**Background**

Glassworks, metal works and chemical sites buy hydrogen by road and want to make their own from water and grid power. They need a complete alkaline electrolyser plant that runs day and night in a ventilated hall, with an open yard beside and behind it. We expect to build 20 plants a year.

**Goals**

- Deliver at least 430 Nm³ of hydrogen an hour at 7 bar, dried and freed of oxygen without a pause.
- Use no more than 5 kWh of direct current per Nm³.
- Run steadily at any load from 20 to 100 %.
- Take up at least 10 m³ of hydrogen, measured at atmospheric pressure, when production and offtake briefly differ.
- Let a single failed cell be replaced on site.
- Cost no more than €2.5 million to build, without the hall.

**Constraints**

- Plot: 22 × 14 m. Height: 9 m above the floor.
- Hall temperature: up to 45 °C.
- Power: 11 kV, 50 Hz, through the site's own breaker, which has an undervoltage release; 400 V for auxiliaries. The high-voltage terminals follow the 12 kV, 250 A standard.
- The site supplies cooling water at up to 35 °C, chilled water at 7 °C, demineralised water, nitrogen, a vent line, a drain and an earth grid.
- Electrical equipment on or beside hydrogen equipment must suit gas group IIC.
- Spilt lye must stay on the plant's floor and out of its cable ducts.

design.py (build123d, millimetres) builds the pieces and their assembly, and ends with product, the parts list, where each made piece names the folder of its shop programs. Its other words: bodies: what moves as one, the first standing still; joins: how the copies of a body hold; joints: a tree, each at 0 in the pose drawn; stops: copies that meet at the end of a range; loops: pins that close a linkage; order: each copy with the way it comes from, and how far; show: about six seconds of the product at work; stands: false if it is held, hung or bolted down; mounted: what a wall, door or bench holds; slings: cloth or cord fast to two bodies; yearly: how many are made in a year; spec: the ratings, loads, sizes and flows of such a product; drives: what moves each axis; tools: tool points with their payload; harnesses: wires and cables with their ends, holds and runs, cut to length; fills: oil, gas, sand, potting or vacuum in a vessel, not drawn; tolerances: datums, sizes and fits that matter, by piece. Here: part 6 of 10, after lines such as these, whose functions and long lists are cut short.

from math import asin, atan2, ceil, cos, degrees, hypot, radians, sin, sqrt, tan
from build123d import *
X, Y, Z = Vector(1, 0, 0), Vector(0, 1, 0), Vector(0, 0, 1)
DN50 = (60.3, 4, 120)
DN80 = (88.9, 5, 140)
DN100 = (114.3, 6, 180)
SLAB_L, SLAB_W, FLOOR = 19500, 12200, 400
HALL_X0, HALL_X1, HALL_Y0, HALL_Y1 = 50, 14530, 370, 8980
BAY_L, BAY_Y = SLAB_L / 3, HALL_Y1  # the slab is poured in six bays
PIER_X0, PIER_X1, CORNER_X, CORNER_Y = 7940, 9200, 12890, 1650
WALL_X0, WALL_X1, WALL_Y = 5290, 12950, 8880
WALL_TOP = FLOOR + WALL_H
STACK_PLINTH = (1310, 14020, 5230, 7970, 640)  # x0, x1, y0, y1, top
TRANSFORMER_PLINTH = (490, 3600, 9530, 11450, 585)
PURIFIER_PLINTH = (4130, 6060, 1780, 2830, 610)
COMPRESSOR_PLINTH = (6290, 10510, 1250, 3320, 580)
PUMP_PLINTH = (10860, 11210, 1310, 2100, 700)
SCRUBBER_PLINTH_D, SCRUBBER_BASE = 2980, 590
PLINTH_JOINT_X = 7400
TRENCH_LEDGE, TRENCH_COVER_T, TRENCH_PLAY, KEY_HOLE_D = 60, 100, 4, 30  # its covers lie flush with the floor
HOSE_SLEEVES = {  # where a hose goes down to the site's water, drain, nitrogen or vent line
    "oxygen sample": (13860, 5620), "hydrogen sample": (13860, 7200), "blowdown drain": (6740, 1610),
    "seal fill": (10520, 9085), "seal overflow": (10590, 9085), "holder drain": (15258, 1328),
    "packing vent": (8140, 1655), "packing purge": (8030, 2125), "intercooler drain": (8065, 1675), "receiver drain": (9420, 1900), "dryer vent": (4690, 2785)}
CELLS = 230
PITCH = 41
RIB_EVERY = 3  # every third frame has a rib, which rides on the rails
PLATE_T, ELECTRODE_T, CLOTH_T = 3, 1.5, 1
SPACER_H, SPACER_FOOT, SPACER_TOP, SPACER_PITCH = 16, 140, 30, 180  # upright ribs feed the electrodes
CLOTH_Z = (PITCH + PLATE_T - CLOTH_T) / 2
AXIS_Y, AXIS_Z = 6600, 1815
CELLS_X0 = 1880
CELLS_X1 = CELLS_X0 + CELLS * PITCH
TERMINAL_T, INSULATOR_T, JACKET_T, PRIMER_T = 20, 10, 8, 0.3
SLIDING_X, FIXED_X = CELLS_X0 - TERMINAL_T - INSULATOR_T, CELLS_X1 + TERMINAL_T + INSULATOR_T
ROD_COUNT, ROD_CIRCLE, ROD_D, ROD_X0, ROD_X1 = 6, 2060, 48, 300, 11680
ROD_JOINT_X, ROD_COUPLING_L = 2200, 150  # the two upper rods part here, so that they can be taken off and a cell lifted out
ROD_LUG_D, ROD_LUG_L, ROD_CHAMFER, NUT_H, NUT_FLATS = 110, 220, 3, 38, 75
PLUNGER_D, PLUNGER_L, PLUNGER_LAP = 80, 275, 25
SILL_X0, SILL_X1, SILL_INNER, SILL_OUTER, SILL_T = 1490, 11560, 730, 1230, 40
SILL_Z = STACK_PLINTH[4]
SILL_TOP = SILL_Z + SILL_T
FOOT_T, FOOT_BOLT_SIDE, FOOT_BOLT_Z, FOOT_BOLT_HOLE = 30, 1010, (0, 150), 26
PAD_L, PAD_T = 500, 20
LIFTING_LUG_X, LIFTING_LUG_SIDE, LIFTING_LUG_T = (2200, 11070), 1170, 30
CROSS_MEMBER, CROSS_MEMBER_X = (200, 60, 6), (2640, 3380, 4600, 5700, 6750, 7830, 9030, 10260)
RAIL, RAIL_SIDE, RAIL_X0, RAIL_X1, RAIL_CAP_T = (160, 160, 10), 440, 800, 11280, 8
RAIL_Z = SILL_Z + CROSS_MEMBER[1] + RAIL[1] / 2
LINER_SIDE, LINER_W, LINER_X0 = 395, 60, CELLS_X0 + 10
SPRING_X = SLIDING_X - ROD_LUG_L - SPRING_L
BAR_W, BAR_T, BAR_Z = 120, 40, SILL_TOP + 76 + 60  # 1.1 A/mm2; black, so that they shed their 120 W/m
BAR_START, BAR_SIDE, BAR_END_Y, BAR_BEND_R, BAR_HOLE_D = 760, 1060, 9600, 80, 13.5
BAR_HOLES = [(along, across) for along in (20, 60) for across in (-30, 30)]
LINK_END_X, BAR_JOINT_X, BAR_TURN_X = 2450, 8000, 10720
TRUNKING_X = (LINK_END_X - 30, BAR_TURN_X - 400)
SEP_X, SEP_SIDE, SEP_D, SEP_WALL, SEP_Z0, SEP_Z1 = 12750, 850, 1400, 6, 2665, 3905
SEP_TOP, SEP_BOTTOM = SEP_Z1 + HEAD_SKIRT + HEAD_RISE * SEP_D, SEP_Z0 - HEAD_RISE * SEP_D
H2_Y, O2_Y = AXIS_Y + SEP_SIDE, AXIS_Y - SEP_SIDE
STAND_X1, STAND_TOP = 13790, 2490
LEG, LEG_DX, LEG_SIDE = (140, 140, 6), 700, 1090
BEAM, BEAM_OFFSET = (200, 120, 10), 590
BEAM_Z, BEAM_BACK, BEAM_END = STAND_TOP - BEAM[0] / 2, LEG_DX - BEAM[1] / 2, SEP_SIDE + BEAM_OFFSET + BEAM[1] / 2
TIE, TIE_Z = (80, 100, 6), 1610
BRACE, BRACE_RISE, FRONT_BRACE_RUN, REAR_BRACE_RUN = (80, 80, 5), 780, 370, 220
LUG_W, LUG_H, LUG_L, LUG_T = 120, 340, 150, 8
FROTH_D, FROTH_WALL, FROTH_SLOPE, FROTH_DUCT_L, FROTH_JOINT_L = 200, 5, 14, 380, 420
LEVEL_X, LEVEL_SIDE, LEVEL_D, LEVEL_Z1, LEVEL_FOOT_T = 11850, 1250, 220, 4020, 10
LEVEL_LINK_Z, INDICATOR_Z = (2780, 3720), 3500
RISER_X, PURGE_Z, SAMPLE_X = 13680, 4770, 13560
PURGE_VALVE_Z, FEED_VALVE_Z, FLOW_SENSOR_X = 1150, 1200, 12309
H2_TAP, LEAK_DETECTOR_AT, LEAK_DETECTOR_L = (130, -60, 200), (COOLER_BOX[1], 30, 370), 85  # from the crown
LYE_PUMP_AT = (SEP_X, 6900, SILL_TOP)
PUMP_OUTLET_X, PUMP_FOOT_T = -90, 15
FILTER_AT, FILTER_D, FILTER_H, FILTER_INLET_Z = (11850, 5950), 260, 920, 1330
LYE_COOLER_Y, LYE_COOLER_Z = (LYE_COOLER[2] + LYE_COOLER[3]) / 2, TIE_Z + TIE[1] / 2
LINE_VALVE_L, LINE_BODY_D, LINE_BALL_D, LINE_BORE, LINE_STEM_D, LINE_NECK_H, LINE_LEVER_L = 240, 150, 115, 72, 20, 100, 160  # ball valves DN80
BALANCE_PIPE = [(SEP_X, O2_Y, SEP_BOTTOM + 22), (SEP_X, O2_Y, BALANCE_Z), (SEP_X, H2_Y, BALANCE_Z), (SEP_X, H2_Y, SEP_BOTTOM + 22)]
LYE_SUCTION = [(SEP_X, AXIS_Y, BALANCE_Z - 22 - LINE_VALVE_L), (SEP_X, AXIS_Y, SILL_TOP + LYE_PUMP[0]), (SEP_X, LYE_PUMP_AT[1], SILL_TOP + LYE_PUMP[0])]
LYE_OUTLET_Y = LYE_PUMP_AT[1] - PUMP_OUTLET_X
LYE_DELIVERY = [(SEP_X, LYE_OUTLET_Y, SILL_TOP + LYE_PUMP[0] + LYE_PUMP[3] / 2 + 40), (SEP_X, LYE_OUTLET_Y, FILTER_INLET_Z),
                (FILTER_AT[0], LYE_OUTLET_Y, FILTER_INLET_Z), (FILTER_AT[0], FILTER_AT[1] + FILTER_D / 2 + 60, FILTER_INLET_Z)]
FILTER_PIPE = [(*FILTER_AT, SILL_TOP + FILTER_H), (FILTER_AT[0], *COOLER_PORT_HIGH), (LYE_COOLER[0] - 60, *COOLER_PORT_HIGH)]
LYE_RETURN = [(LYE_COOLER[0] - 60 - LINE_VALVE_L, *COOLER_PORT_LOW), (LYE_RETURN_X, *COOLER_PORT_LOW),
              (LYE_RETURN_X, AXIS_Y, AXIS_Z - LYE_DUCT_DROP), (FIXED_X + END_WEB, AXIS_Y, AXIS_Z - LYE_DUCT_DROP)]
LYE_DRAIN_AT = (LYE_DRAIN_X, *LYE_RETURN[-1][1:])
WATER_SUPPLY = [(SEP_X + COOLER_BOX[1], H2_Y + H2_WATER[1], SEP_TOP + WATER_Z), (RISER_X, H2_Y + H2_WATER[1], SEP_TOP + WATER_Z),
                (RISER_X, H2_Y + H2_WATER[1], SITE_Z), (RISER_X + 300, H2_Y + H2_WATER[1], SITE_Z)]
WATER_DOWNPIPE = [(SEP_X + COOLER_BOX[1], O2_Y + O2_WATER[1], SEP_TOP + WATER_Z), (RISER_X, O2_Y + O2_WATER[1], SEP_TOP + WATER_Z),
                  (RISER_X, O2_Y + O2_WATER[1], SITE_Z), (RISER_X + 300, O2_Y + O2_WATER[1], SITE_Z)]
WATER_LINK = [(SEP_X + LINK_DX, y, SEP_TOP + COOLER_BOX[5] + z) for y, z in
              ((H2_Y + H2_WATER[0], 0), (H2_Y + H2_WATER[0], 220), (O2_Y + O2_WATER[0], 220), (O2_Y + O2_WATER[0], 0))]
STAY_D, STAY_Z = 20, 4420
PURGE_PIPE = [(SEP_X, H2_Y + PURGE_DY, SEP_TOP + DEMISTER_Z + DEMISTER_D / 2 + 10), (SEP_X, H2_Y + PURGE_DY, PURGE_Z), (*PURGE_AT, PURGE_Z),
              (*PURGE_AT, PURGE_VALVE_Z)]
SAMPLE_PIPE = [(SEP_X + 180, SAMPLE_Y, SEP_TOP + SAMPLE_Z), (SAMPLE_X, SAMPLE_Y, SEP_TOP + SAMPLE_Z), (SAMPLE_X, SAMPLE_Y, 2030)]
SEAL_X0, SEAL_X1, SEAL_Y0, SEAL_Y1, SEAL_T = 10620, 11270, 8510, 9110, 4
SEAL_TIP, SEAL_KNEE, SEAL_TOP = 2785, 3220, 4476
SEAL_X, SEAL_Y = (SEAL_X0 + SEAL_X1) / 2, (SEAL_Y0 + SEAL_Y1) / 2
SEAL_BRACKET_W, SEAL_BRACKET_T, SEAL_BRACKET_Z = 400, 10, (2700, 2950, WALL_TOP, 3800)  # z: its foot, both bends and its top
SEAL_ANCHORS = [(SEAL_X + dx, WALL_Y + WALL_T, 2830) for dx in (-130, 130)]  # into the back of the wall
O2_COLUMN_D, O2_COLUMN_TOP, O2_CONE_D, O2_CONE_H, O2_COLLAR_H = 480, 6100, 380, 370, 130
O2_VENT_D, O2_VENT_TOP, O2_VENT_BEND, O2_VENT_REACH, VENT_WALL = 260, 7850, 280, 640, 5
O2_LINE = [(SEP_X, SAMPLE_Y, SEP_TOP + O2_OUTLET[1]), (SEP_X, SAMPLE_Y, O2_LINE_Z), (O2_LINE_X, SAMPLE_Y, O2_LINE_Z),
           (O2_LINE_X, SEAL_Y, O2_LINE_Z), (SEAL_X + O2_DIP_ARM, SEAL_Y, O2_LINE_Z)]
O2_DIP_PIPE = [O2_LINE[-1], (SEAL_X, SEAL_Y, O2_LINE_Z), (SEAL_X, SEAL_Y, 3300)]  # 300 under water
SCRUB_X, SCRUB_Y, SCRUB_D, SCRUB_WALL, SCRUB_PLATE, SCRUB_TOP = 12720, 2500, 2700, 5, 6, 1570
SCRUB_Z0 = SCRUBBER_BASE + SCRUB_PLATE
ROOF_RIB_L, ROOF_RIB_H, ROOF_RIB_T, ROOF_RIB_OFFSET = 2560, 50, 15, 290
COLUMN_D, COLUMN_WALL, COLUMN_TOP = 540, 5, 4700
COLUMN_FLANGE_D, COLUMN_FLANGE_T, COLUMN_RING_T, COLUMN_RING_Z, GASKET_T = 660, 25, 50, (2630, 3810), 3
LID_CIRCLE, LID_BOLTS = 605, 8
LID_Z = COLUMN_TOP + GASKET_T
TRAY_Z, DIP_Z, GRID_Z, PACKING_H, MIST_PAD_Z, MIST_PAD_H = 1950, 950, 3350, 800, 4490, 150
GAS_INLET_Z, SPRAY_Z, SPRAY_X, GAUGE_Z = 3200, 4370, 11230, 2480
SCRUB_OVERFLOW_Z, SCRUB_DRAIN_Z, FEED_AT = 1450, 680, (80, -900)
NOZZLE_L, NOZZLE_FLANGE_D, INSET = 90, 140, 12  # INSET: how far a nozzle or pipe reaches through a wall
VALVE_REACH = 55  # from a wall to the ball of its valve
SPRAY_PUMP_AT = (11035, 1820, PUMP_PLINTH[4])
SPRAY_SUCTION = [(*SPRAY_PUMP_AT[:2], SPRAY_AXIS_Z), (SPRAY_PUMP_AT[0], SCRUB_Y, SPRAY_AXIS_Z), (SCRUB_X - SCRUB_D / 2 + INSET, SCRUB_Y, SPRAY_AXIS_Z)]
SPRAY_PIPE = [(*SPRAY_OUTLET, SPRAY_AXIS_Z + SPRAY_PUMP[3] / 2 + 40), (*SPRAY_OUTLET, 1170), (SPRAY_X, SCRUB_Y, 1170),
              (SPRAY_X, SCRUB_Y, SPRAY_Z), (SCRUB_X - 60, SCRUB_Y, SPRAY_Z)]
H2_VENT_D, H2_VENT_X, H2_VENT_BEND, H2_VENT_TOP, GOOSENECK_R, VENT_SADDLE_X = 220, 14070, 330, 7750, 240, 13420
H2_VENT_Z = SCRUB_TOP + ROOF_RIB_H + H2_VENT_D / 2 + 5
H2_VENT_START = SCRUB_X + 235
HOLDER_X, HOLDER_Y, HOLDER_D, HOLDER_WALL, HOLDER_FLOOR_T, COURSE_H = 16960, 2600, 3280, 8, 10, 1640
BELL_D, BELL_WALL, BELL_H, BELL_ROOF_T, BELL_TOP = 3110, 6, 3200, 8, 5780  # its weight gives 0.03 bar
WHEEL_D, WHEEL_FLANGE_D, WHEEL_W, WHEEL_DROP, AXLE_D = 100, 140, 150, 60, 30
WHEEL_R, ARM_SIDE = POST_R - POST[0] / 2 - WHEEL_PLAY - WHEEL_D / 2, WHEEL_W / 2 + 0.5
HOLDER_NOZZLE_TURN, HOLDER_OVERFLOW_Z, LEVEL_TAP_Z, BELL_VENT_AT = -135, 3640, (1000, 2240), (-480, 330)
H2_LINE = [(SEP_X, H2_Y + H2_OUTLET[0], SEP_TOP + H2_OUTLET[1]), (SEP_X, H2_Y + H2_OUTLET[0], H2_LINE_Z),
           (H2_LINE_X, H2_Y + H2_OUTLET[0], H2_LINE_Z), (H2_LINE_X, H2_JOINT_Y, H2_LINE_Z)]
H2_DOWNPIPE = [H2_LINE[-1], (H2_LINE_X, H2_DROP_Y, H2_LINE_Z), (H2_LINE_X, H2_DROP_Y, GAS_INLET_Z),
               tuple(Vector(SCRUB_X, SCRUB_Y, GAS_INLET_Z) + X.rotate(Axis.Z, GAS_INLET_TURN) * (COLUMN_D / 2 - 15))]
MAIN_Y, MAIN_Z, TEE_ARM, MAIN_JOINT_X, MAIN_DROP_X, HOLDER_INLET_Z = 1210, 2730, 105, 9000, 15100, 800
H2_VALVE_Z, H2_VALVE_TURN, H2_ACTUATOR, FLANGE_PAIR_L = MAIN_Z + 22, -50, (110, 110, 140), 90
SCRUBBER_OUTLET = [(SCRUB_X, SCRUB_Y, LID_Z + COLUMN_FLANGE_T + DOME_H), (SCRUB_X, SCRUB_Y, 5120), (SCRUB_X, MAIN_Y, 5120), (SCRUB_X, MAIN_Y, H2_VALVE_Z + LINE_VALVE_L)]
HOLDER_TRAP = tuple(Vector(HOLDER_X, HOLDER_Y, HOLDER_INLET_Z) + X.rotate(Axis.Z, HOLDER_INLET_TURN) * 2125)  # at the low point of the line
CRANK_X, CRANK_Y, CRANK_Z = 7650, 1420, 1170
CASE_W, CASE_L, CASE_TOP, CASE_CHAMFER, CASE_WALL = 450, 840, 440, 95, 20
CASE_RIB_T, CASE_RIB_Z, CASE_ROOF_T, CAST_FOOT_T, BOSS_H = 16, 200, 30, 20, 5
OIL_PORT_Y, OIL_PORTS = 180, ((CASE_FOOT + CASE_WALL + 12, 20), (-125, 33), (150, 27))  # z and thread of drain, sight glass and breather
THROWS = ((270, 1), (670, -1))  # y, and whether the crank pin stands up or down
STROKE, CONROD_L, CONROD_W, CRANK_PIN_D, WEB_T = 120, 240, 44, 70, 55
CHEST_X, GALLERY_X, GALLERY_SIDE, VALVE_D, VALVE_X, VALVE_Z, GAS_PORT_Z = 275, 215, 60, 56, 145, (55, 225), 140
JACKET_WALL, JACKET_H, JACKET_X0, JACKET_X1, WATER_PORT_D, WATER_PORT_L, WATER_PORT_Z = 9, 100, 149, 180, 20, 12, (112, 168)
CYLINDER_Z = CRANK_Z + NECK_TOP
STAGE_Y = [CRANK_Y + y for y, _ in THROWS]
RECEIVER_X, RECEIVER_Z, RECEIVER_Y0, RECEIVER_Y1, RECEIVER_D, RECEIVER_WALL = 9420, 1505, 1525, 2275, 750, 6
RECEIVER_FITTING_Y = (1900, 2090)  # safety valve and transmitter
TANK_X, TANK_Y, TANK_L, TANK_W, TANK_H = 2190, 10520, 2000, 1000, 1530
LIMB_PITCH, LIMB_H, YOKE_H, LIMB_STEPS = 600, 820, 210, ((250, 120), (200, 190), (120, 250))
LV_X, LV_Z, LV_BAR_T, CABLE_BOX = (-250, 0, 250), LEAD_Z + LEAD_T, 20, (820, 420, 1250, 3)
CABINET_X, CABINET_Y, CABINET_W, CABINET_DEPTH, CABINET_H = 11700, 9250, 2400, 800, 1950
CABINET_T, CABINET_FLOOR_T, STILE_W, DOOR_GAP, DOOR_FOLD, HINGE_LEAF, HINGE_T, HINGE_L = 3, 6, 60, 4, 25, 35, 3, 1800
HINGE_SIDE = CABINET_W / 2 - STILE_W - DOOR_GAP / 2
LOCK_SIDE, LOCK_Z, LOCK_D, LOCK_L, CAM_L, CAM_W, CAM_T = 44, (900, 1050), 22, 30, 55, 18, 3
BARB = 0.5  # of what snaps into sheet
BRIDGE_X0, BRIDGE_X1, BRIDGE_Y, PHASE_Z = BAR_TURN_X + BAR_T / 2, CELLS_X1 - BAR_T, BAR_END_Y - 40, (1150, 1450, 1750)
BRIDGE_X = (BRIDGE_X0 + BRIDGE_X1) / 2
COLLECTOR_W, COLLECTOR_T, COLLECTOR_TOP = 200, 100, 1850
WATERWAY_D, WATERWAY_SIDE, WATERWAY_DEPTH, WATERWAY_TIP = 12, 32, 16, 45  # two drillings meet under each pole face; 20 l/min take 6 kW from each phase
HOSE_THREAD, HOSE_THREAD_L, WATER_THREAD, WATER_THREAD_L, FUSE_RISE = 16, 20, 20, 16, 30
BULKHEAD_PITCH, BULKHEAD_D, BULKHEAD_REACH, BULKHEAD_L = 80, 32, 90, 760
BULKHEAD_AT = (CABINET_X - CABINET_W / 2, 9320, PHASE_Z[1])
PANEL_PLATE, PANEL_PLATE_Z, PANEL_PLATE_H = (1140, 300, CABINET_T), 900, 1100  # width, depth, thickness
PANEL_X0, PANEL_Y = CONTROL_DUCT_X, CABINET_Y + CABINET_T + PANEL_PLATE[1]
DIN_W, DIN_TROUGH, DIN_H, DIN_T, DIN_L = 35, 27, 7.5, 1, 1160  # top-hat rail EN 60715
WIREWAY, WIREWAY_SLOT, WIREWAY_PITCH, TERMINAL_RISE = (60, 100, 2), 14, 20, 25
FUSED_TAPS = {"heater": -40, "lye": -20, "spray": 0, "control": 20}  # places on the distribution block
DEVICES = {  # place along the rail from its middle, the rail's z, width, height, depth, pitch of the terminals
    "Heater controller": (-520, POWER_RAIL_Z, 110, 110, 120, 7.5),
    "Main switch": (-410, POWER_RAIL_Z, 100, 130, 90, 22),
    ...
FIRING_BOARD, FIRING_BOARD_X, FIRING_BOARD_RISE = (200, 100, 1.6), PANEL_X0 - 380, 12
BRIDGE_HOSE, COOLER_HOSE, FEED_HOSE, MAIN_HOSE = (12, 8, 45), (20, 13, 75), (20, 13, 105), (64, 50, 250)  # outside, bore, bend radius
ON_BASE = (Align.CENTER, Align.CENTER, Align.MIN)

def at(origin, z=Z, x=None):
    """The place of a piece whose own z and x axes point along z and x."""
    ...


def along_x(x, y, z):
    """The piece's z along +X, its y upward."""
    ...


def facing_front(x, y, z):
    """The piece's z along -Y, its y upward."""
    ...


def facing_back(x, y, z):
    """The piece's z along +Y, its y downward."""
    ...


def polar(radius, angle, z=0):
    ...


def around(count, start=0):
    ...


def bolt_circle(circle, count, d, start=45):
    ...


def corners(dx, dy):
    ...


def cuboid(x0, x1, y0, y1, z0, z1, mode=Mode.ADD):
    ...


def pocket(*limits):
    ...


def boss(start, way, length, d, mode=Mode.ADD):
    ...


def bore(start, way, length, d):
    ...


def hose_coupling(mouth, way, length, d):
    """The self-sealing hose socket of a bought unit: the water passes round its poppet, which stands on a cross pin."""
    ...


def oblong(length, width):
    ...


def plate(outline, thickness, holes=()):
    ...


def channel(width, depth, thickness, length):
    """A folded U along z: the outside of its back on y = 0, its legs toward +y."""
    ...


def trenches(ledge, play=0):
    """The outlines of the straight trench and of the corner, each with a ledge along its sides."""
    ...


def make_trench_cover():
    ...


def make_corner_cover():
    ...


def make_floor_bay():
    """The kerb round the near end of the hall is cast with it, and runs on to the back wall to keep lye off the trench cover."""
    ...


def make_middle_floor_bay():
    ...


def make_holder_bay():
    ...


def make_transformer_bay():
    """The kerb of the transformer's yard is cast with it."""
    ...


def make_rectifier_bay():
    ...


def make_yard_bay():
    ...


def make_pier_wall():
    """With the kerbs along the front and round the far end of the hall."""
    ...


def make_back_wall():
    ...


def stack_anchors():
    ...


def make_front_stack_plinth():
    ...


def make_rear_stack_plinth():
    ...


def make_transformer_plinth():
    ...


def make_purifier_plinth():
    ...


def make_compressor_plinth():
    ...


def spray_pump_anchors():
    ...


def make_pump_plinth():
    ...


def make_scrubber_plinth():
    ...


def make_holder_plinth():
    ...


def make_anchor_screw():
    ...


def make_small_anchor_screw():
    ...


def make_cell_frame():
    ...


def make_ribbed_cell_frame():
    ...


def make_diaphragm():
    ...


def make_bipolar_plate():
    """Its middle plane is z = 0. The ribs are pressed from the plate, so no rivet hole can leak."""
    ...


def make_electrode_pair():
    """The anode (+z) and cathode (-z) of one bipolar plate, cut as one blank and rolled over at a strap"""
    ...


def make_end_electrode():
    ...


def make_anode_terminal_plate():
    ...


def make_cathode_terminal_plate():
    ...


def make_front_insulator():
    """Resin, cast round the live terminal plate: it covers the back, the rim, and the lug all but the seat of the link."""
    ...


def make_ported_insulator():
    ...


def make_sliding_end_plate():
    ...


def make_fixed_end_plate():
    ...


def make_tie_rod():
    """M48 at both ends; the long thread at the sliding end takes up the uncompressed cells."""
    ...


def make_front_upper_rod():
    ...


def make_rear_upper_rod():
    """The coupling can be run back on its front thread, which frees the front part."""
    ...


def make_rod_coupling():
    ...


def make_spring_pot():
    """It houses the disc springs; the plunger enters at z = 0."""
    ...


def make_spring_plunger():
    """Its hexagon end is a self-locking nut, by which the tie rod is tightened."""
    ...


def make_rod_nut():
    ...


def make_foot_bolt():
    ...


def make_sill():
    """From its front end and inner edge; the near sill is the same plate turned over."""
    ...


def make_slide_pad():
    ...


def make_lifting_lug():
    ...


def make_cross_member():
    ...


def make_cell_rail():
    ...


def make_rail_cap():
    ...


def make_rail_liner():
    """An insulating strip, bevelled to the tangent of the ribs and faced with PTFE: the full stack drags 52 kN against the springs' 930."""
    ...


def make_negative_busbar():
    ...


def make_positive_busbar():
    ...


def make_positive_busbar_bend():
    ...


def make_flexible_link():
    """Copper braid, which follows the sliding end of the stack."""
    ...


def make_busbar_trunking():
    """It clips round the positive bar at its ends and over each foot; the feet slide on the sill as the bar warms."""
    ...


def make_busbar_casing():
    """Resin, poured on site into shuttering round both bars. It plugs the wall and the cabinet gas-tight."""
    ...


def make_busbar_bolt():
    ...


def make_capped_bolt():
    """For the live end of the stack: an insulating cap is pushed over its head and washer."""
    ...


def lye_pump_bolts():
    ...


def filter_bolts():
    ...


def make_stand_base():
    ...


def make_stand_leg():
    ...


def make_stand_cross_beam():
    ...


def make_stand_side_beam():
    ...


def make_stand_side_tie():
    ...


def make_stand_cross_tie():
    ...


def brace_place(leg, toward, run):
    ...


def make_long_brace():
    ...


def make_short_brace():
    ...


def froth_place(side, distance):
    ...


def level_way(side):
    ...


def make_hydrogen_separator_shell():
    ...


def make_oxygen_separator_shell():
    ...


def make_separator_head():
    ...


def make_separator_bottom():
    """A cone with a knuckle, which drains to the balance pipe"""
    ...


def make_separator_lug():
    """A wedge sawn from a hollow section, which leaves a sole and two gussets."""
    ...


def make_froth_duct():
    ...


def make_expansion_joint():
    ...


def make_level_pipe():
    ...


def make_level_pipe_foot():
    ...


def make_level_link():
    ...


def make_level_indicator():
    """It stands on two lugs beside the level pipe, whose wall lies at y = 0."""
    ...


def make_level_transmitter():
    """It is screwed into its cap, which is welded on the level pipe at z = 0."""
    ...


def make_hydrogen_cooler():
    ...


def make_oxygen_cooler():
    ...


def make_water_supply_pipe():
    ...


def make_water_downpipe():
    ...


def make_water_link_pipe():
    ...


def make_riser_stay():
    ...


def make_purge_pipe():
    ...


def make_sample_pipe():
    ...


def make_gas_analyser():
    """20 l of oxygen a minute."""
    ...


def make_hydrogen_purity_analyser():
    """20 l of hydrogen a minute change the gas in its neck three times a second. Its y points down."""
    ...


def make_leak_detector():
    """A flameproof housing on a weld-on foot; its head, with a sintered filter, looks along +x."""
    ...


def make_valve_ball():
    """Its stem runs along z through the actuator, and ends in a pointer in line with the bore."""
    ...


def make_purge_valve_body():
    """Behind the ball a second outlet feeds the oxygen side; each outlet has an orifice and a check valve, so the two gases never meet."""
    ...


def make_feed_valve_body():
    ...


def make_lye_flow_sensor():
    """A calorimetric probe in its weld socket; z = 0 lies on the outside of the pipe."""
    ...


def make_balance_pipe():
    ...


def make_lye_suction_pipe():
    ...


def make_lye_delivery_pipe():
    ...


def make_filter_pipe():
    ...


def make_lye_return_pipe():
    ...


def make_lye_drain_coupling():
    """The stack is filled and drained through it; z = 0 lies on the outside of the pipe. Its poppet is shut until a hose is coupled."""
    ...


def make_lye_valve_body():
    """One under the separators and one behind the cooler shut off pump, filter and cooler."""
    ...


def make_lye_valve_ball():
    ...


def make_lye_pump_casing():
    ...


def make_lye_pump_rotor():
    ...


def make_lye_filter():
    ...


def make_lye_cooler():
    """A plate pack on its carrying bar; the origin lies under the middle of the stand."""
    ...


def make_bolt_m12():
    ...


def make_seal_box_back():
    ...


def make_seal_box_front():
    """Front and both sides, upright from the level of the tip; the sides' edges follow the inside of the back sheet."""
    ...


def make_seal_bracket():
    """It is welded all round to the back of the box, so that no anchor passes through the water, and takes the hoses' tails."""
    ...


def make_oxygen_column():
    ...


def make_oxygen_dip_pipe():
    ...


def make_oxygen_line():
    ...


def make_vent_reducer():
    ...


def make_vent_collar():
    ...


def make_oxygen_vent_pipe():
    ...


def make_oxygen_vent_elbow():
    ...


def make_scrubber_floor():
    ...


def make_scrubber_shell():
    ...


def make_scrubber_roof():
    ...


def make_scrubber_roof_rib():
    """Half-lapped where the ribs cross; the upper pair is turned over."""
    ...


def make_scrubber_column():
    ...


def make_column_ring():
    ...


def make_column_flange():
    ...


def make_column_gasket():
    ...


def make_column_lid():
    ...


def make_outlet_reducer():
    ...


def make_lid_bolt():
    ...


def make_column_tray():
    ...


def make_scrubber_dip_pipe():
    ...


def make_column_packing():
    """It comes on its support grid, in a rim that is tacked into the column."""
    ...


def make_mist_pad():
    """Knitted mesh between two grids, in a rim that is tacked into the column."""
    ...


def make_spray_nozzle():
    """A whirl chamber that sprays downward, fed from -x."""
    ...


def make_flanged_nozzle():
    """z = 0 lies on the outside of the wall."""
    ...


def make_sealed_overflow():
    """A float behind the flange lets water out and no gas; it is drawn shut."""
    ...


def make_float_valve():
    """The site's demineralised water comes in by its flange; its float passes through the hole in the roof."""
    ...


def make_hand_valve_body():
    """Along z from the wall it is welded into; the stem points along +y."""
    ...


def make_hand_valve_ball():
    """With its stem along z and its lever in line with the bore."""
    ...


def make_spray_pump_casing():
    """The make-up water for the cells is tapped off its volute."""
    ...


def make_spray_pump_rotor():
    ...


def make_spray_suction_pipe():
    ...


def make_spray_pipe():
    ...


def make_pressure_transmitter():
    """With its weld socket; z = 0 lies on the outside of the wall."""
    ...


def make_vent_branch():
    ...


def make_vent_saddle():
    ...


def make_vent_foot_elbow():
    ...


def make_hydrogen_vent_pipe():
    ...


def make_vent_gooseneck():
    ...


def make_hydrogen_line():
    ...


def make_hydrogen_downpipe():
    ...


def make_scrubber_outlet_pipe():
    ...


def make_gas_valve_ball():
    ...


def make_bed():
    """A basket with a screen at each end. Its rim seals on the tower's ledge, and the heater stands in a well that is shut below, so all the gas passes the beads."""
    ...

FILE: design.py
def make_water_bulkhead():
    """It shares the deionised water among the phases. Each return has a flow switch and a thermostat, all in series. z = 0 lies on the outside of the cabinet."""
    half = BULKHEAD_L / 2
    with BuildPart() as part:
        cuboid(-45, 45, -half, half, -BULKHEAD_REACH, -CABINET_T)
        boss((0, half, -BULKHEAD_REACH / 2), Y, 15, 16)
        for s in (-1, 1):  # return and flow
            boss((0, s * BULKHEAD_PITCH / 2, -CABINET_T), Z, 40, BULKHEAD_D)
            pocket(s * 16, s * 40, 10 - half, half - 10, 10 - BULKHEAD_REACH, -12)
            for y, z, way, length, d in ((s * BULKHEAD_PITCH / 2, 40 - CABINET_T, -Z, 75, COOLER_HOSE[0]),
                                         *[(z - BULKHEAD_AT[2] + s * WATERWAY_SIDE, -BULKHEAD_REACH, Z, 35, BRIDGE_HOSE[0]) for z in PHASE_Z]):
                hose_coupling((0, y, z), way, length, d)
                bore(Vector(0, y, z) + way * (length - 11), X * s, 20, d - 2)
        for z in PHASE_Z:
            boss((-45, z - BULKHEAD_AT[2] - WATERWAY_SIDE, 24 - BULKHEAD_REACH), -X, 45, 36)
    return part.part


# ---------------------------------------------------------------- Control bay
# A device's z = 0 lies on the lips of its rail, which runs along x.

def make_mounting_plate():
    return channel(*PANEL_PLATE, PANEL_PLATE_H)


def make_din_rail():
    with BuildPart() as part:
        cuboid(-DIN_L / 2, DIN_L / 2, -DIN_W / 2, DIN_W / 2, -DIN_T, 0)
        cuboid(-DIN_L / 2, DIN_L / 2, -DIN_TROUGH / 2, DIN_TROUGH / 2, -DIN_H, 0)
        pocket(-DIN_L / 2, DIN_L / 2, DIN_T - DIN_TROUGH / 2, DIN_TROUGH / 2 - DIN_T, DIN_T - DIN_H, 0)
    return part.part


def make_wiring_duct():
    """With its lid on; z = 0 lies on the plate."""
    width, depth, wall = WIREWAY
    with BuildPart() as part:
        Box(DIN_L, width, depth, align=ON_BASE)
        with Locations((0, 0, depth / 2)):
            Box(DIN_L, width - 2 * wall, depth - 2 * wall, mode=Mode.SUBTRACT)
            with GridLocations(WIREWAY_PITCH, 1, DIN_L // WIREWAY_PITCH - 1, 1):
                Box(WIREWAY_SLOT, width, depth - 16, mode=Mode.SUBTRACT)
    return part.part


def din_foot(width):
    """The standard DIN foot."""
    cuboid(-width / 2, width / 2, -25, 25, -5.5, 0)
    pocket(-width / 2, width / 2, 1.5 - DIN_W / 2, DIN_W / 2 - 1.5, -5.5, 0)
    pocket(-width / 2, width / 2, -DIN_W / 2 - 0.1, DIN_W / 2 + 0.1, -DIN_T - 0.2, 0)


def make_din_device(name):
    _, _, width, height, depth, pitch = DEVICES[name]
    shoulder = 0.75 * depth
    with BuildPart() as part:
        Box(width, height, shoulder, align=ON_BASE)
        Box(width, min(45, height / 2), depth, align=ON_BASE)
        din_foot(width)
        with Locations((0, 0, shoulder)), GridLocations(pitch, height - 16, int(width / pitch), 2):  # wells of the terminal screws
            Hole(min(0.35 * pitch, 5), 4)
        if name == "Distribution block":
            with Locations(*[(-place, 0, depth) for place in FUSED_TAPS.values()]):  # fuse carriers
                Box(18, 42, 12, align=ON_BASE)
    return part.part


def make_board_carrier():
    """The board snaps in under its two lips, between its end walls."""
    length, width, thickness = FIRING_BOARD
    with BuildPart() as part:
        Box(length + 4, width + 4, FIRING_BOARD_RISE + thickness + 1.5, align=ON_BASE)
        for z, height, across in ((3, FIRING_BOARD_RISE - 3, width - 2), (FIRING_BOARD_RISE, thickness + 0.1, width + 0.2), (FIRING_BOARD_RISE, 5, width - 2 * BARB)):
            with Locations((0, 0, z)):
                Box(length + 0.4, across, height, align=ON_BASE, mode=Mode.SUBTRACT)
        din_foot(length + 4)
    return part.part


def make_firing_board():
    return plate(oblong(*FIRING_BOARD[:2]), FIRING_BOARD[2])


# ---------------------------------------------------------------- Places of the modules

SCRUBBER = Pos(SCRUB_X, SCRUB_Y, 0)
HOLDER = Pos(HOLDER_X, HOLDER_Y, 0)
COMPRESSOR = Pos(CRANK_X, CRANK_Y, CRANK_Z)
TRANSFORMER = Pos(TANK_X, TANK_Y, TRANSFORMER_PLINTH[4])
LIMBS = [TRANSFORMER * Pos(k * LIMB_PITCH, 0, 0) for k in (-1, 0, 1)]
CABINET = Pos(CABINET_X, CABINET_Y, FLOOR + CABINET_FLOOR_T)
TRENCH_COVERS = [Pos(*outline[0], FLOOR - TRENCH_COVER_T) for outline in trenches(TRENCH_LEDGE, TRENCH_PLAY)]
SIDES = (-1, 1)  # near and far; oxygen and hydrogen
ROD_PLACES = [(AXIS_Y + y, AXIS_Z + z) for y, z, _ in bolt_circle(ROD_CIRCLE, ROD_COUNT, ROD_D, 0)]
UPPER_RODS = ROD_PLACES[1:3]
LEGS = [(SEP_X + x, AXIS_Y + y) for x, y in corners(LEG_DX, LEG_SIDE)]
CRANK_PINS = [Vector(CRANK_X, CRANK_Y + y, CRANK_Z + up * STROKE / 2) for y, up in THROWS]
GUDGEONS = [pin + Z * CONROD_L for pin in CRANK_PINS]
OIL_FITTINGS = [COMPRESSOR * along_x(CASE_W / 2 + BOSS_H, OIL_PORT_Y, z) for z, _ in OIL_PORTS]
WHEELS = [HOLDER * turn * facing_front(WHEEL_R, 0, BELL_TOP - WHEEL_DROP) for turn in around(4)]
HAND_VALVES = [SCRUBBER * facing_front(0, -SCRUB_D / 2, SCRUB_DRAIN_Z),
               HOLDER * Pos(*BELL_VENT_AT, BELL_TOP) * Rot(0, 0, 135)]
VALVE_BALLS = [valve * at((0, 0, VALVE_REACH), Y, X) for valve in HAND_VALVES]
LYE_VALVES = [at(LYE_SUCTION[0], Z, -Y), along_x(*LYE_RETURN[0])]
LYE_BALLS = [valve * at((0, 0, LINE_VALVE_L / 2), Y, X) for valve in LYE_VALVES]  # both open
H2_VALVE, SUCTION_VALVE = at((SCRUB_X, MAIN_Y, H2_VALVE_Z), Z, polar(1, H2_VALVE_TURN)), at((MAIN_JOINT_X + FLANGE_PAIR_L, MAIN_Y, MAIN_Z), X, Z)
H2_BALL, SUCTION_BALL = [valve * at((0, 0, LINE_VALVE_L / 2), Y, Z) for valve in (H2_VALVE, SUCTION_VALVE)]  # both shut
PURGE_VALVE, FEED_VALVE = at(PURGE_PIPE[-1], -Z, -X), at((SEP_X, AXIS_Y - DN80[0] / 2, FEED_VALVE_Z), -Y, Z)
PURGE_BALL, FEED_BALL = [valve * at((0, 0, VALVE_REACH), Y, Z) for valve in (PURGE_VALVE, FEED_VALVE)]  # both shut
H2_CROWN = Vector(SEP_X, H2_Y, SEP_TOP)
TRAPS = {"holder drain": at(Vector(HOLDER_TRAP) - Z * DN100[0] / 2, -Z, X),
         "receiver drain": at((*HOSE_SLEEVES["receiver drain"], RECEIVER_Z - RECEIVER_D / 2), -Z, X)}
FLOW_SENSOR = facing_front(FLOW_SENSOR_X, LYE_OUTLET_Y - DN80[0] / 2, FILTER_INLET_Z)
JACKET_PORTS = [Vector(CRANK_X + CHEST_X, STAGE_Y[stage], CYLINDER_Z + WATER_PORT_Z[port]) for stage, port in ((0, 0), (0, 1), (1, 1))]
HINGES = [CABINET * at((s * HINGE_SIDE, CABINET_DEPTH + HINGE_T, CABINET_H / 2), Z * s, X * s) for s in SIDES]
LOCKS = [CABINET * at((s * LOCK_SIDE, CABINET_DEPTH, z), Y, -Z * s) for s, z in zip(SIDES, LOCK_Z)]  # unlocked, as the doors are hung
FUSES = [facing_back(BRIDGE_X, BRIDGE_Y + COLLECTOR_W / 2, z + FUSE_RISE) for z in PHASE_Z]
LV_BUSHING = TRANSFORMER * facing_back(0, TANK_W / 2, LV_Z + LV_BAR_T / 2)


def on_axis(x):
    return along_x(x, AXIS_Y, AXIS_Z)


def cell(k, offset=0):
    return on_axis(CELLS_X0 + k * PITCH + offset)


def on_panel(x, z, rise=DIN_H):
    """The piece's z out of the mounting plate, its y upward."""
    return at((x, PANEL_Y + rise, z), Y, -X)


def din_device(name):
    along, z = DEVICES[name][:2]
    return on_panel(PANEL_X0 + along, z) * make_din_device(name)


def placed(piece, places):
    return [Part(piece.wrapped.Moved(place.wrapped)) for place in places]


if __name__ == "__main__":
    anchor, bolt_m12, bed, valve_ball, gas_valve_ball = make_anchor_screw(), make_bolt_m12(), make_bed(), make_valve_ball(), make_gas_valve_ball()
    assembly = Compound(children=[
        Pos(0, 0, 0) * make_floor_bay(),  # Floor bay-1
        Pos(BAY_L, 0, 0) * make_middle_floor_bay(),  # Middle floor bay-1
        Pos(2 * BAY_L, 0, 0) * make_holder_bay(),  # Holder bay-1
        Pos(0, BAY_Y, 0) * make_transformer_bay(),  # Transformer bay-1
        Pos(BAY_L, BAY_Y, 0) * make_rectifier_bay(),  # Rectifier bay-1
        Pos(2 * BAY_L, BAY_Y, 0) * make_yard_bay(),  # Yard bay-1
        TRENCH_COVERS[0] * make_trench_cover(),  # Trench cover-1
        TRENCH_COVERS[1] * make_corner_cover(),  # Corner cover-1
        Pos(PIER_X0, HALL_Y0, FLOOR) * make_pier_wall(),  # Pier wall-1
        Pos(WALL_X0, WALL_Y, FLOOR) * make_back_wall(),  # Back wall-1
        Pos(STACK_PLINTH[0], STACK_PLINTH[2], FLOOR) * make_front_stack_plinth(),  # Front stack plinth-1
        Pos(PLINTH_JOINT_X, STACK_PLINTH[2], FLOOR) * make_rear_stack_plinth(),  # Rear stack plinth-1
        Pos(TRANSFORMER_PLINTH[0], TRANSFORMER_PLINTH[2], FLOOR) * make_transformer_plinth(),  # Transformer plinth-1
        Pos(PURIFIER_PLINTH[0], PURIFIER_PLINTH[2], FLOOR) * make_purifier_plinth(),  # Purifier plinth-1
        Pos(COMPRESSOR_PLINTH[0], COMPRESSOR_PLINTH[2], FLOOR) * make_compressor_plinth(),  # Compressor plinth-1
        Pos(PUMP_PLINTH[0], PUMP_PLINTH[2], FLOOR) * make_pump_plinth(),  # Pump plinth-1
        SCRUBBER * Pos(0, 0, FLOOR) * make_scrubber_plinth(),  # Scrubber plinth-1
        HOLDER * Pos(0, 0, FLOOR) * make_holder_plinth(),  # Holder plinth-1

        *placed(make_sill(), [at((SILL_X0, AXIS_Y - SILL_INNER, SILL_TOP), -Z, X), Pos(SILL_X0, AXIS_Y + SILL_INNER, SILL_Z)]),  # Sill
        *placed(anchor, [Pos(x, y, SILL_TOP) for x, y in stack_anchors()]),  # Stack anchor
        *placed(make_cross_member(), [facing_front(x, AXIS_Y + SILL_INNER, SILL_Z + CROSS_MEMBER[1] / 2) for x in CROSS_MEMBER_X]),  # Cross member
        *placed(make_cell_rail(), [along_x(RAIL_X0, AXIS_Y + s * RAIL_SIDE, RAIL_Z) for s in SIDES]),  # Cell rail
        *placed(make_rail_cap(), [along_x(RAIL_X0 - RAIL_CAP_T, AXIS_Y + s * RAIL_SIDE, RAIL_Z) for s in SIDES]),  # Rail cap
        *placed(make_rail_liner(), [at((x, AXIS_Y + s * LINER_SIDE, RAIL_Z + RAIL[1] / 2), X * s, Y * s) for s, x in zip(SIDES, (RAIL_X1, LINER_X0))]),  # Rail liner
        *placed(make_slide_pad(), [Pos(SILL_X0 + PAD_L / 2, AXIS_Y + s * (SILL_INNER + SILL_OUTER) / 2, SILL_TOP) for s in SIDES]),  # Slide pad
        *placed(make_lifting_lug(), [facing_front(x, AXIS_Y + s * LIFTING_LUG_SIDE + LIFTING_LUG_T / 2, SILL_TOP) for s in SIDES for x in LIFTING_LUG_X]),  # Lifting lug
        on_axis(FIXED_X) * make_fixed_end_plate(),  # Fixed end plate-1
        *placed(make_foot_bolt(), [Pos(FIXED_X + z, AXIS_Y + s * FOOT_BOLT_SIDE, SILL_TOP + FOOT_T) for s in SIDES for z in FOOT_BOLT_Z]),  # Foot bolt

        on_axis(CELLS_X1 + TERMINAL_T) * make_ported_insulator(),  # Ported insulator-1
        on_axis(CELLS_X1) * make_cathode_terminal_plate(),  # Cathode terminal plate-1
        *placed(make_end_electrode(), [cell(0, PLATE_T + SPACER_H), cell(CELLS, -SPACER_H - ELECTRODE_T)]),  # End electrode
        *placed(make_ribbed_cell_frame(), [cell(k) for k in range(CELLS) if k % RIB_EVERY == 0]),  # Ribbed cell frame
        *placed(make_cell_frame(), [cell(k) for k in range(CELLS) if k % RIB_EVERY]),  # Cell frame
        *placed(make_diaphragm(), [cell(k, CLOTH_Z) for k in range(CELLS)]),  # Diaphragm
        *placed(make_bipolar_plate(), [cell(k, PLATE_T / 2) for k in range(1, CELLS)]),  # Bipolar plate
        *placed(make_electrode_pair(), [cell(k, PLATE_T / 2) for k in range(1, CELLS)]),  # Electrode pair
        on_axis(CELLS_X0 - TERMINAL_T) * make_anode_terminal_plate(),  # Anode terminal plate-1
        on_axis(SLIDING_X) * make_front_insulator(),  # Front insulator-1
        at((SLIDING_X, AXIS_Y, AXIS_Z), -X, -Y) * make_sliding_end_plate(),  # Sliding end plate-1
        *placed(make_tie_rod(), [along_x(ROD_X0, *p) for p in ROD_PLACES if p not in UPPER_RODS]),  # Tie rod
        *placed(make_front_upper_rod(), [along_x(ROD_X0, *p) for p in UPPER_RODS]),  # Front upper rod
        *placed(make_rear_upper_rod(), [along_x(ROD_JOINT_X, *p) for p in UPPER_RODS]),  # Rear upper rod
        *placed(make_rod_coupling(), [along_x(ROD_JOINT_X - ROD_COUPLING_L / 2, *p) for p in UPPER_RODS]),  # Rod coupling
        *placed(make_spring_pot(), [along_x(SPRING_X, *p) for p in ROD_PLACES]),  # Spring pot
        *placed(make_spring_plunger(), [along_x(SPRING_X - PLUNGER_L, *p) for p in ROD_PLACES]),  # Spring plunger
        *placed(make_rod_nut(), [along_x(FIXED_X + ROD_LUG_L, *p) for p in ROD_PLACES]),  # Rod nut
        along_x(CELLS_X1 - BAR_T, (AXIS_Y + BAR_START + BAR_END_Y) / 2, BAR_Z) * make_negative_busbar(),  # Negative busbar-1
        Pos(CELLS_X0, AXIS_Y + BAR_START, BAR_Z - BAR_W / 2) * make_flexible_link(),  # Flexible link-1
        facing_front((LINK_END_X + BAR_JOINT_X) / 2, AXIS_Y + BAR_SIDE + BAR_T / 2, BAR_Z) * make_positive_busbar(),  # Positive busbar-1
        Pos(BAR_JOINT_X, AXIS_Y + BAR_SIDE, BAR_Z - BAR_W / 2) * make_positive_busbar_bend(),  # Positive busbar bend-1
        Pos(BAR_TURN_X, AXIS_Y + BAR_SIDE, BAR_Z) * make_busbar_casing(),  # Busbar casing-1
        Pos(TRUNKING_X[0], AXIS_Y + BAR_SIDE, BAR_Z) * make_busbar_trunking(),  # Busbar trunking-1
        *placed(make_capped_bolt(), [along_x(CELLS_X0 + BAR_T, AXIS_Y + BAR_START + along, BAR_Z + across) for along, across in BAR_HOLES]),  # Capped bolt
        *placed(make_busbar_bolt(), [at((CELLS_X1 - BAR_T, AXIS_Y + BAR_START + along, BAR_Z + across), -X, Y) for along, across in BAR_HOLES]),  # Busbar bolt

        Pos(SEP_X, AXIS_Y, SILL_Z) * make_stand_base(),  # Stand base-1
        *placed(make_stand_leg(), [Pos(*leg, SILL_TOP) for leg in LEGS]),  # Stand leg
        *placed(make_stand_cross_beam(), [at((SEP_X + s * BEAM_BACK, AXIS_Y - BEAM_END, BEAM_Z), Y, Z * s) for s in SIDES]),  # Stand cross beam
        *placed(make_stand_side_beam(), [at((SEP_X - BEAM_BACK, y + s * (BEAM_OFFSET - BEAM[1] / 2), BEAM_Z), X, -Z * s) for y in (O2_Y, H2_Y) for s in SIDES]),  # Stand side beam
        *placed(make_stand_side_tie(), [along_x(SEP_X - LEG_DX + LEG[0] / 2, AXIS_Y + s * LEG_SIDE, TIE_Z) for s in SIDES]),  # Stand side tie
        *placed(make_stand_cross_tie(), [facing_front(SEP_X + s * LEG_DX, AXIS_Y + LEG_SIDE - LEG[1] / 2, TIE_Z) for s in SIDES]),  # Stand cross tie
        *placed(make_long_brace(), [brace_place(leg, toward, FRONT_BRACE_RUN) for leg, toward in zip(LEGS, (X, X, -Y, Y))]),  # Long brace
        *placed(make_short_brace(), [brace_place(leg, -X, REAR_BRACE_RUN) for leg in LEGS[2:]]),  # Short brace
        Pos(SEP_X, O2_Y, SEP_Z0) * make_oxygen_separator_shell(),  # Oxygen separator shell-1
        Pos(SEP_X, H2_Y, SEP_Z0) * make_hydrogen_separator_shell(),  # Hydrogen separator shell-1
        *placed(make_separator_head(), [Pos(SEP_X, y, SEP_Z1) for y in (O2_Y, H2_Y)]),  # Separator head
        *placed(make_separator_bottom(), [at((SEP_X, y, SEP_Z0), -Z, X) for y in (O2_Y, H2_Y)]),  # Separator bottom
        *placed(make_separator_lug(), [Pos(SEP_X, y) * turn * along_x(sqrt((SEP_D / 2) ** 2 - (LUG_W / 2 - LUG_T) ** 2), 0, STAND_TOP)
                                       for y in (O2_Y, H2_Y) for turn in around(4, 45)]),  # Separator lug
        *placed(make_froth_duct(), [froth_place(s, 0) for s in SIDES]),  # Froth duct
        *placed(make_expansion_joint(), [froth_place(s, FROTH_DUCT_L) for s in SIDES]),  # Expansion joint
        *placed(make_level_pipe_foot(), [Pos(LEVEL_X, AXIS_Y + s * LEVEL_SIDE, STAND_TOP) for s in SIDES]),  # Level pipe foot
        *placed(make_level_pipe(), [at((LEVEL_X, AXIS_Y + s * LEVEL_SIDE, STAND_TOP + LEVEL_FOOT_T), Z, -level_way(s)) for s in SIDES]),  # Level pipe
        *placed(make_level_link(), [at(Vector(SEP_X, AXIS_Y + s * SEP_SIDE, z) + level_way(s) * (SEP_D / 2 - INSET), level_way(s)) for s in SIDES for z in LEVEL_LINK_Z]),  # Level link
        *placed(make_level_transmitter(), [Pos(LEVEL_X, AXIS_Y + s * LEVEL_SIDE, LEVEL_Z1) for s in SIDES]),  # Level transmitter
        *placed(make_level_indicator(), [at((LEVEL_X, AXIS_Y + s * (LEVEL_SIDE + LEVEL_D / 2), INDICATOR_Z), Z, X * s) for s in SIDES]),  # Level indicator
        Pos(SEP_X, O2_Y, SEP_TOP) * make_oxygen_cooler(),  # Oxygen cooler-1
        Pos(H2_CROWN) * make_hydrogen_cooler(),  # Hydrogen cooler-1
        Pos(WATER_SUPPLY[0]) * make_water_supply_pipe(),  # Water supply pipe-1
        Pos(WATER_DOWNPIPE[0]) * make_water_downpipe(),  # Water downpipe-1
        Pos(WATER_LINK[0]) * make_water_link_pipe(),  # Water link pipe-1
        facing_front(RISER_X, WATER_SUPPLY[0][1] - DN50[0] / 2, STAY_Z) * make_riser_stay(),  # Riser stay-1
        Pos(PURGE_PIPE[0]) * make_purge_pipe(),  # Purge pipe-1
        PURGE_VALVE * make_purge_valve_body(),  # Purge valve body-1
        PURGE_BALL * valve_ball,  # Purge valve ball-1
        FEED_VALVE * make_feed_valve_body(),  # Feed valve body-1
        FEED_BALL * valve_ball,  # Feed valve ball-1
        FLOW_SENSOR * make_lye_flow_sensor(),  # Lye flow sensor-1
        Pos(SAMPLE_PIPE[0]) * make_sample_pipe(),  # Sample pipe-1
        Pos(SAMPLE_PIPE[-1]) * make_gas_analyser(),  # Gas analyser-1
        at(H2_CROWN + H2_TAP, -X, Y) * make_hydrogen_purity_analyser(),  # Hydrogen purity analyser-1
        along_x(*(H2_CROWN + LEAK_DETECTOR_AT)) * make_leak_detector(),  # Leak detector-1
        Pos(BALANCE_PIPE[0]) * make_balance_pipe(),  # Balance pipe-1
        Pos(LYE_SUCTION[0]) * make_lye_suction_pipe(),  # Lye suction pipe-1
        Pos(LYE_DELIVERY[0]) * make_lye_delivery_pipe(),  # Lye delivery pipe-1
        Pos(FILTER_PIPE[0]) * make_filter_pipe(),  # Filter pipe-1
        Pos(LYE_RETURN[0]) * make_lye_return_pipe(),  # Lye return pipe-1
        *placed(make_lye_valve_body(), LYE_VALVES),  # Lye valve body
        *placed(make_lye_valve_ball(), LYE_BALLS),  # Lye valve ball
        facing_back(*(Vector(LYE_DRAIN_AT) + Y * DN80[0] / 2)) * make_lye_drain_coupling(),  # Lye drain coupling-1
        at(LYE_PUMP_AT, Z, -Y) * make_lye_pump_casing(),  # Lye pump casing-1
        facing_back(*LYE_SUCTION[-1]) * make_lye_pump_rotor(),  # Lye pump rotor-1
        Pos(*FILTER_AT, SILL_TOP) * make_lye_filter(),  # Lye filter-1
        Pos(SEP_X, LYE_COOLER_Y, LYE_COOLER_Z) * make_lye_cooler(),  # Lye cooler-1
        *placed(bolt_m12, [Pos(*p, SILL_TOP + PUMP_FOOT_T) for p in lye_pump_bolts() + filter_bolts()]),  # Lye unit bolt
        *placed(bolt_m12, [Pos(SEP_X + s * LEG_DX, LYE_COOLER_Y, LYE_COOLER_Z + PUMP_FOOT_T) for s in SIDES]),  # Lye unit bolt

        along_x(SEAL_X0, WALL_Y, WALL_TOP) * make_seal_box_back(),  # Seal box back-1
        Pos(SEAL_X, SEAL_Y0, SEAL_TIP) * make_seal_box_front(),  # Seal box front-1
        along_x(SEAL_X - SEAL_BRACKET_W / 2, WALL_Y, WALL_TOP) * make_seal_bracket(),  # Seal bracket-1
        *placed(anchor, [facing_back(x, y + SEAL_BRACKET_T, z) for x, y, z in SEAL_ANCHORS]),  # Seal box anchor
        Pos(SEAL_X, SEAL_Y, SEAL_TOP + SEAL_T) * make_oxygen_column(),  # Oxygen column-1
        Pos(O2_DIP_PIPE[0]) * make_oxygen_dip_pipe(),  # Oxygen dip pipe-1
        Pos(O2_LINE[0]) * make_oxygen_line(),  # Oxygen line-1
        Pos(SEAL_X, SEAL_Y, O2_COLUMN_TOP) * make_vent_reducer(),  # Vent reducer-1
        Pos(SEAL_X, SEAL_Y, O2_COLUMN_TOP + O2_CONE_H) * make_vent_collar(),  # Vent collar-1
        Pos(SEAL_X, SEAL_Y, O2_COLUMN_TOP + O2_CONE_H + O2_COLLAR_H) * make_oxygen_vent_pipe(),  # Oxygen vent pipe-1
        at((SEAL_X, SEAL_Y, O2_VENT_TOP - O2_VENT_BEND), Z, Y) * make_oxygen_vent_elbow(),  # Oxygen vent elbow-1

        SCRUBBER * Pos(0, 0, SCRUBBER_BASE) * make_scrubber_floor(),  # Scrubber floor-1
        SCRUBBER * Pos(0, 0, SCRUB_Z0) * make_scrubber_shell(),  # Scrubber shell-1
        SCRUBBER * Pos(0, 0, SCRUB_TOP - SCRUB_PLATE) * make_scrubber_roof(),  # Scrubber roof-1
        *placed(make_scrubber_roof_rib(), [SCRUBBER * at(way * s * ROOF_RIB_OFFSET + Z * (SCRUB_TOP + ROOF_RIB_H / 2), -way, along)
                                           for way, along in ((Y, X), (X, Y)) for s in SIDES]),  # Scrubber roof rib
        SCRUBBER * Pos(0, 0, SCRUB_TOP) * make_scrubber_column(),  # Scrubber column-1
        *placed(make_column_ring(), [SCRUBBER * Pos(0, 0, z) for z in COLUMN_RING_Z]),  # Column ring
        SCRUBBER * Pos(0, 0, COLUMN_TOP - COLUMN_FLANGE_T) * make_column_flange(),  # Column flange-1
        SCRUBBER * Pos(0, 0, COLUMN_TOP) * make_column_gasket(),  # Column gasket-1
        SCRUBBER * Pos(0, 0, LID_Z) * make_column_lid(),  # Column lid-1
        SCRUBBER * Pos(0, 0, LID_Z + COLUMN_FLANGE_T) * make_outlet_reducer(),  # Outlet reducer-1
        *placed(make_lid_bolt(), [SCRUBBER * Pos(x, y, LID_Z + COLUMN_FLANGE_T) for x, y, _ in bolt_circle(LID_CIRCLE, LID_BOLTS, 16, 22.5)]),  # Lid bolt
        SCRUBBER * Pos(0, 0, TRAY_Z) * make_column_tray(),  # Column tray-1
        SCRUBBER * Pos(0, 0, DIP_Z) * make_scrubber_dip_pipe(),  # Scrubber dip pipe-1
        SCRUBBER * Pos(0, 0, GRID_Z) * make_column_packing(),  # Column packing-1
        SCRUBBER * Pos(0, 0, MIST_PAD_Z) * make_mist_pad(),  # Mist pad-1
        SCRUBBER * Pos(0, 0, SPRAY_Z) * make_spray_nozzle(),  # Spray nozzle-1
        SCRUBBER * facing_front(0, -SCRUB_D / 2, SCRUB_OVERFLOW_Z) * make_sealed_overflow(),  # Sealed overflow-1
        SCRUBBER * Pos(*FEED_AT, SCRUB_TOP) * make_float_valve(),  # Float valve-1
        HOLDER * Rot(0, 0, HOLDER_NOZZLE_TURN) * along_x(HOLDER_D / 2, 0, HOLDER_OVERFLOW_Z) * make_flanged_nozzle(),  # Flanged nozzle-1
        *placed(make_hand_valve_body(), HAND_VALVES),  # Hand valve body
        *placed(make_hand_valve_ball(), VALVE_BALLS),  # Hand valve ball
        at(SPRAY_PUMP_AT, Z, Y) * make_spray_pump_casing(),  # Spray pump casing-1
        facing_front(*SPRAY_SUCTION[0]) * make_spray_pump_rotor(),  # Spray pump rotor-1
        *placed(make_small_anchor_screw(), [Pos(*p, PUMP_PLINTH[4] + PUMP_FOOT_T) for p in spray_pump_anchors()]),  # Pump anchor
        Pos(SPRAY_SUCTION[0]) * make_spray_suction_pipe(),  # Spray suction pipe-1
        Pos(SPRAY_PIPE[0]) * make_spray_pipe(),  # Spray pipe-1
        *placed(make_pressure_transmitter(), [facing_back(SPRAY_X, SCRUB_Y + DN50[0] / 2, GAUGE_Z),
                                              Pos(RECEIVER_X, RECEIVER_FITTING_Y[1], RECEIVER_Z + RECEIVER_D / 2)]),  # Pressure transmitter
        along_x(H2_VENT_START, SCRUB_Y, H2_VENT_Z) * make_vent_branch(),  # Vent branch-1
        along_x(VENT_SADDLE_X, SCRUB_Y, H2_VENT_Z) * make_vent_saddle(),  # Vent saddle-1
        at((H2_VENT_X - H2_VENT_BEND, SCRUB_Y, H2_VENT_Z), X, Z) * make_vent_foot_elbow(),  # Vent foot elbow-1
        Pos(H2_VENT_X, SCRUB_Y, H2_VENT_Z + H2_VENT_BEND) * make_hydrogen_vent_pipe(),  # Hydrogen vent pipe-1
        at((H2_VENT_X, SCRUB_Y, H2_VENT_TOP), Z, -Y) * make_vent_gooseneck(),  # Vent gooseneck-1
        Pos(H2_LINE[0]) * make_hydrogen_line(),  # Hydrogen line-1
        Pos(H2_DOWNPIPE[0]) * make_hydrogen_downpipe(),  # Hydrogen downpipe-1
        Pos(SCRUBBER_OUTLET[0]) * make_scrubber_outlet_pipe(),  # Scrubber outlet pipe-1
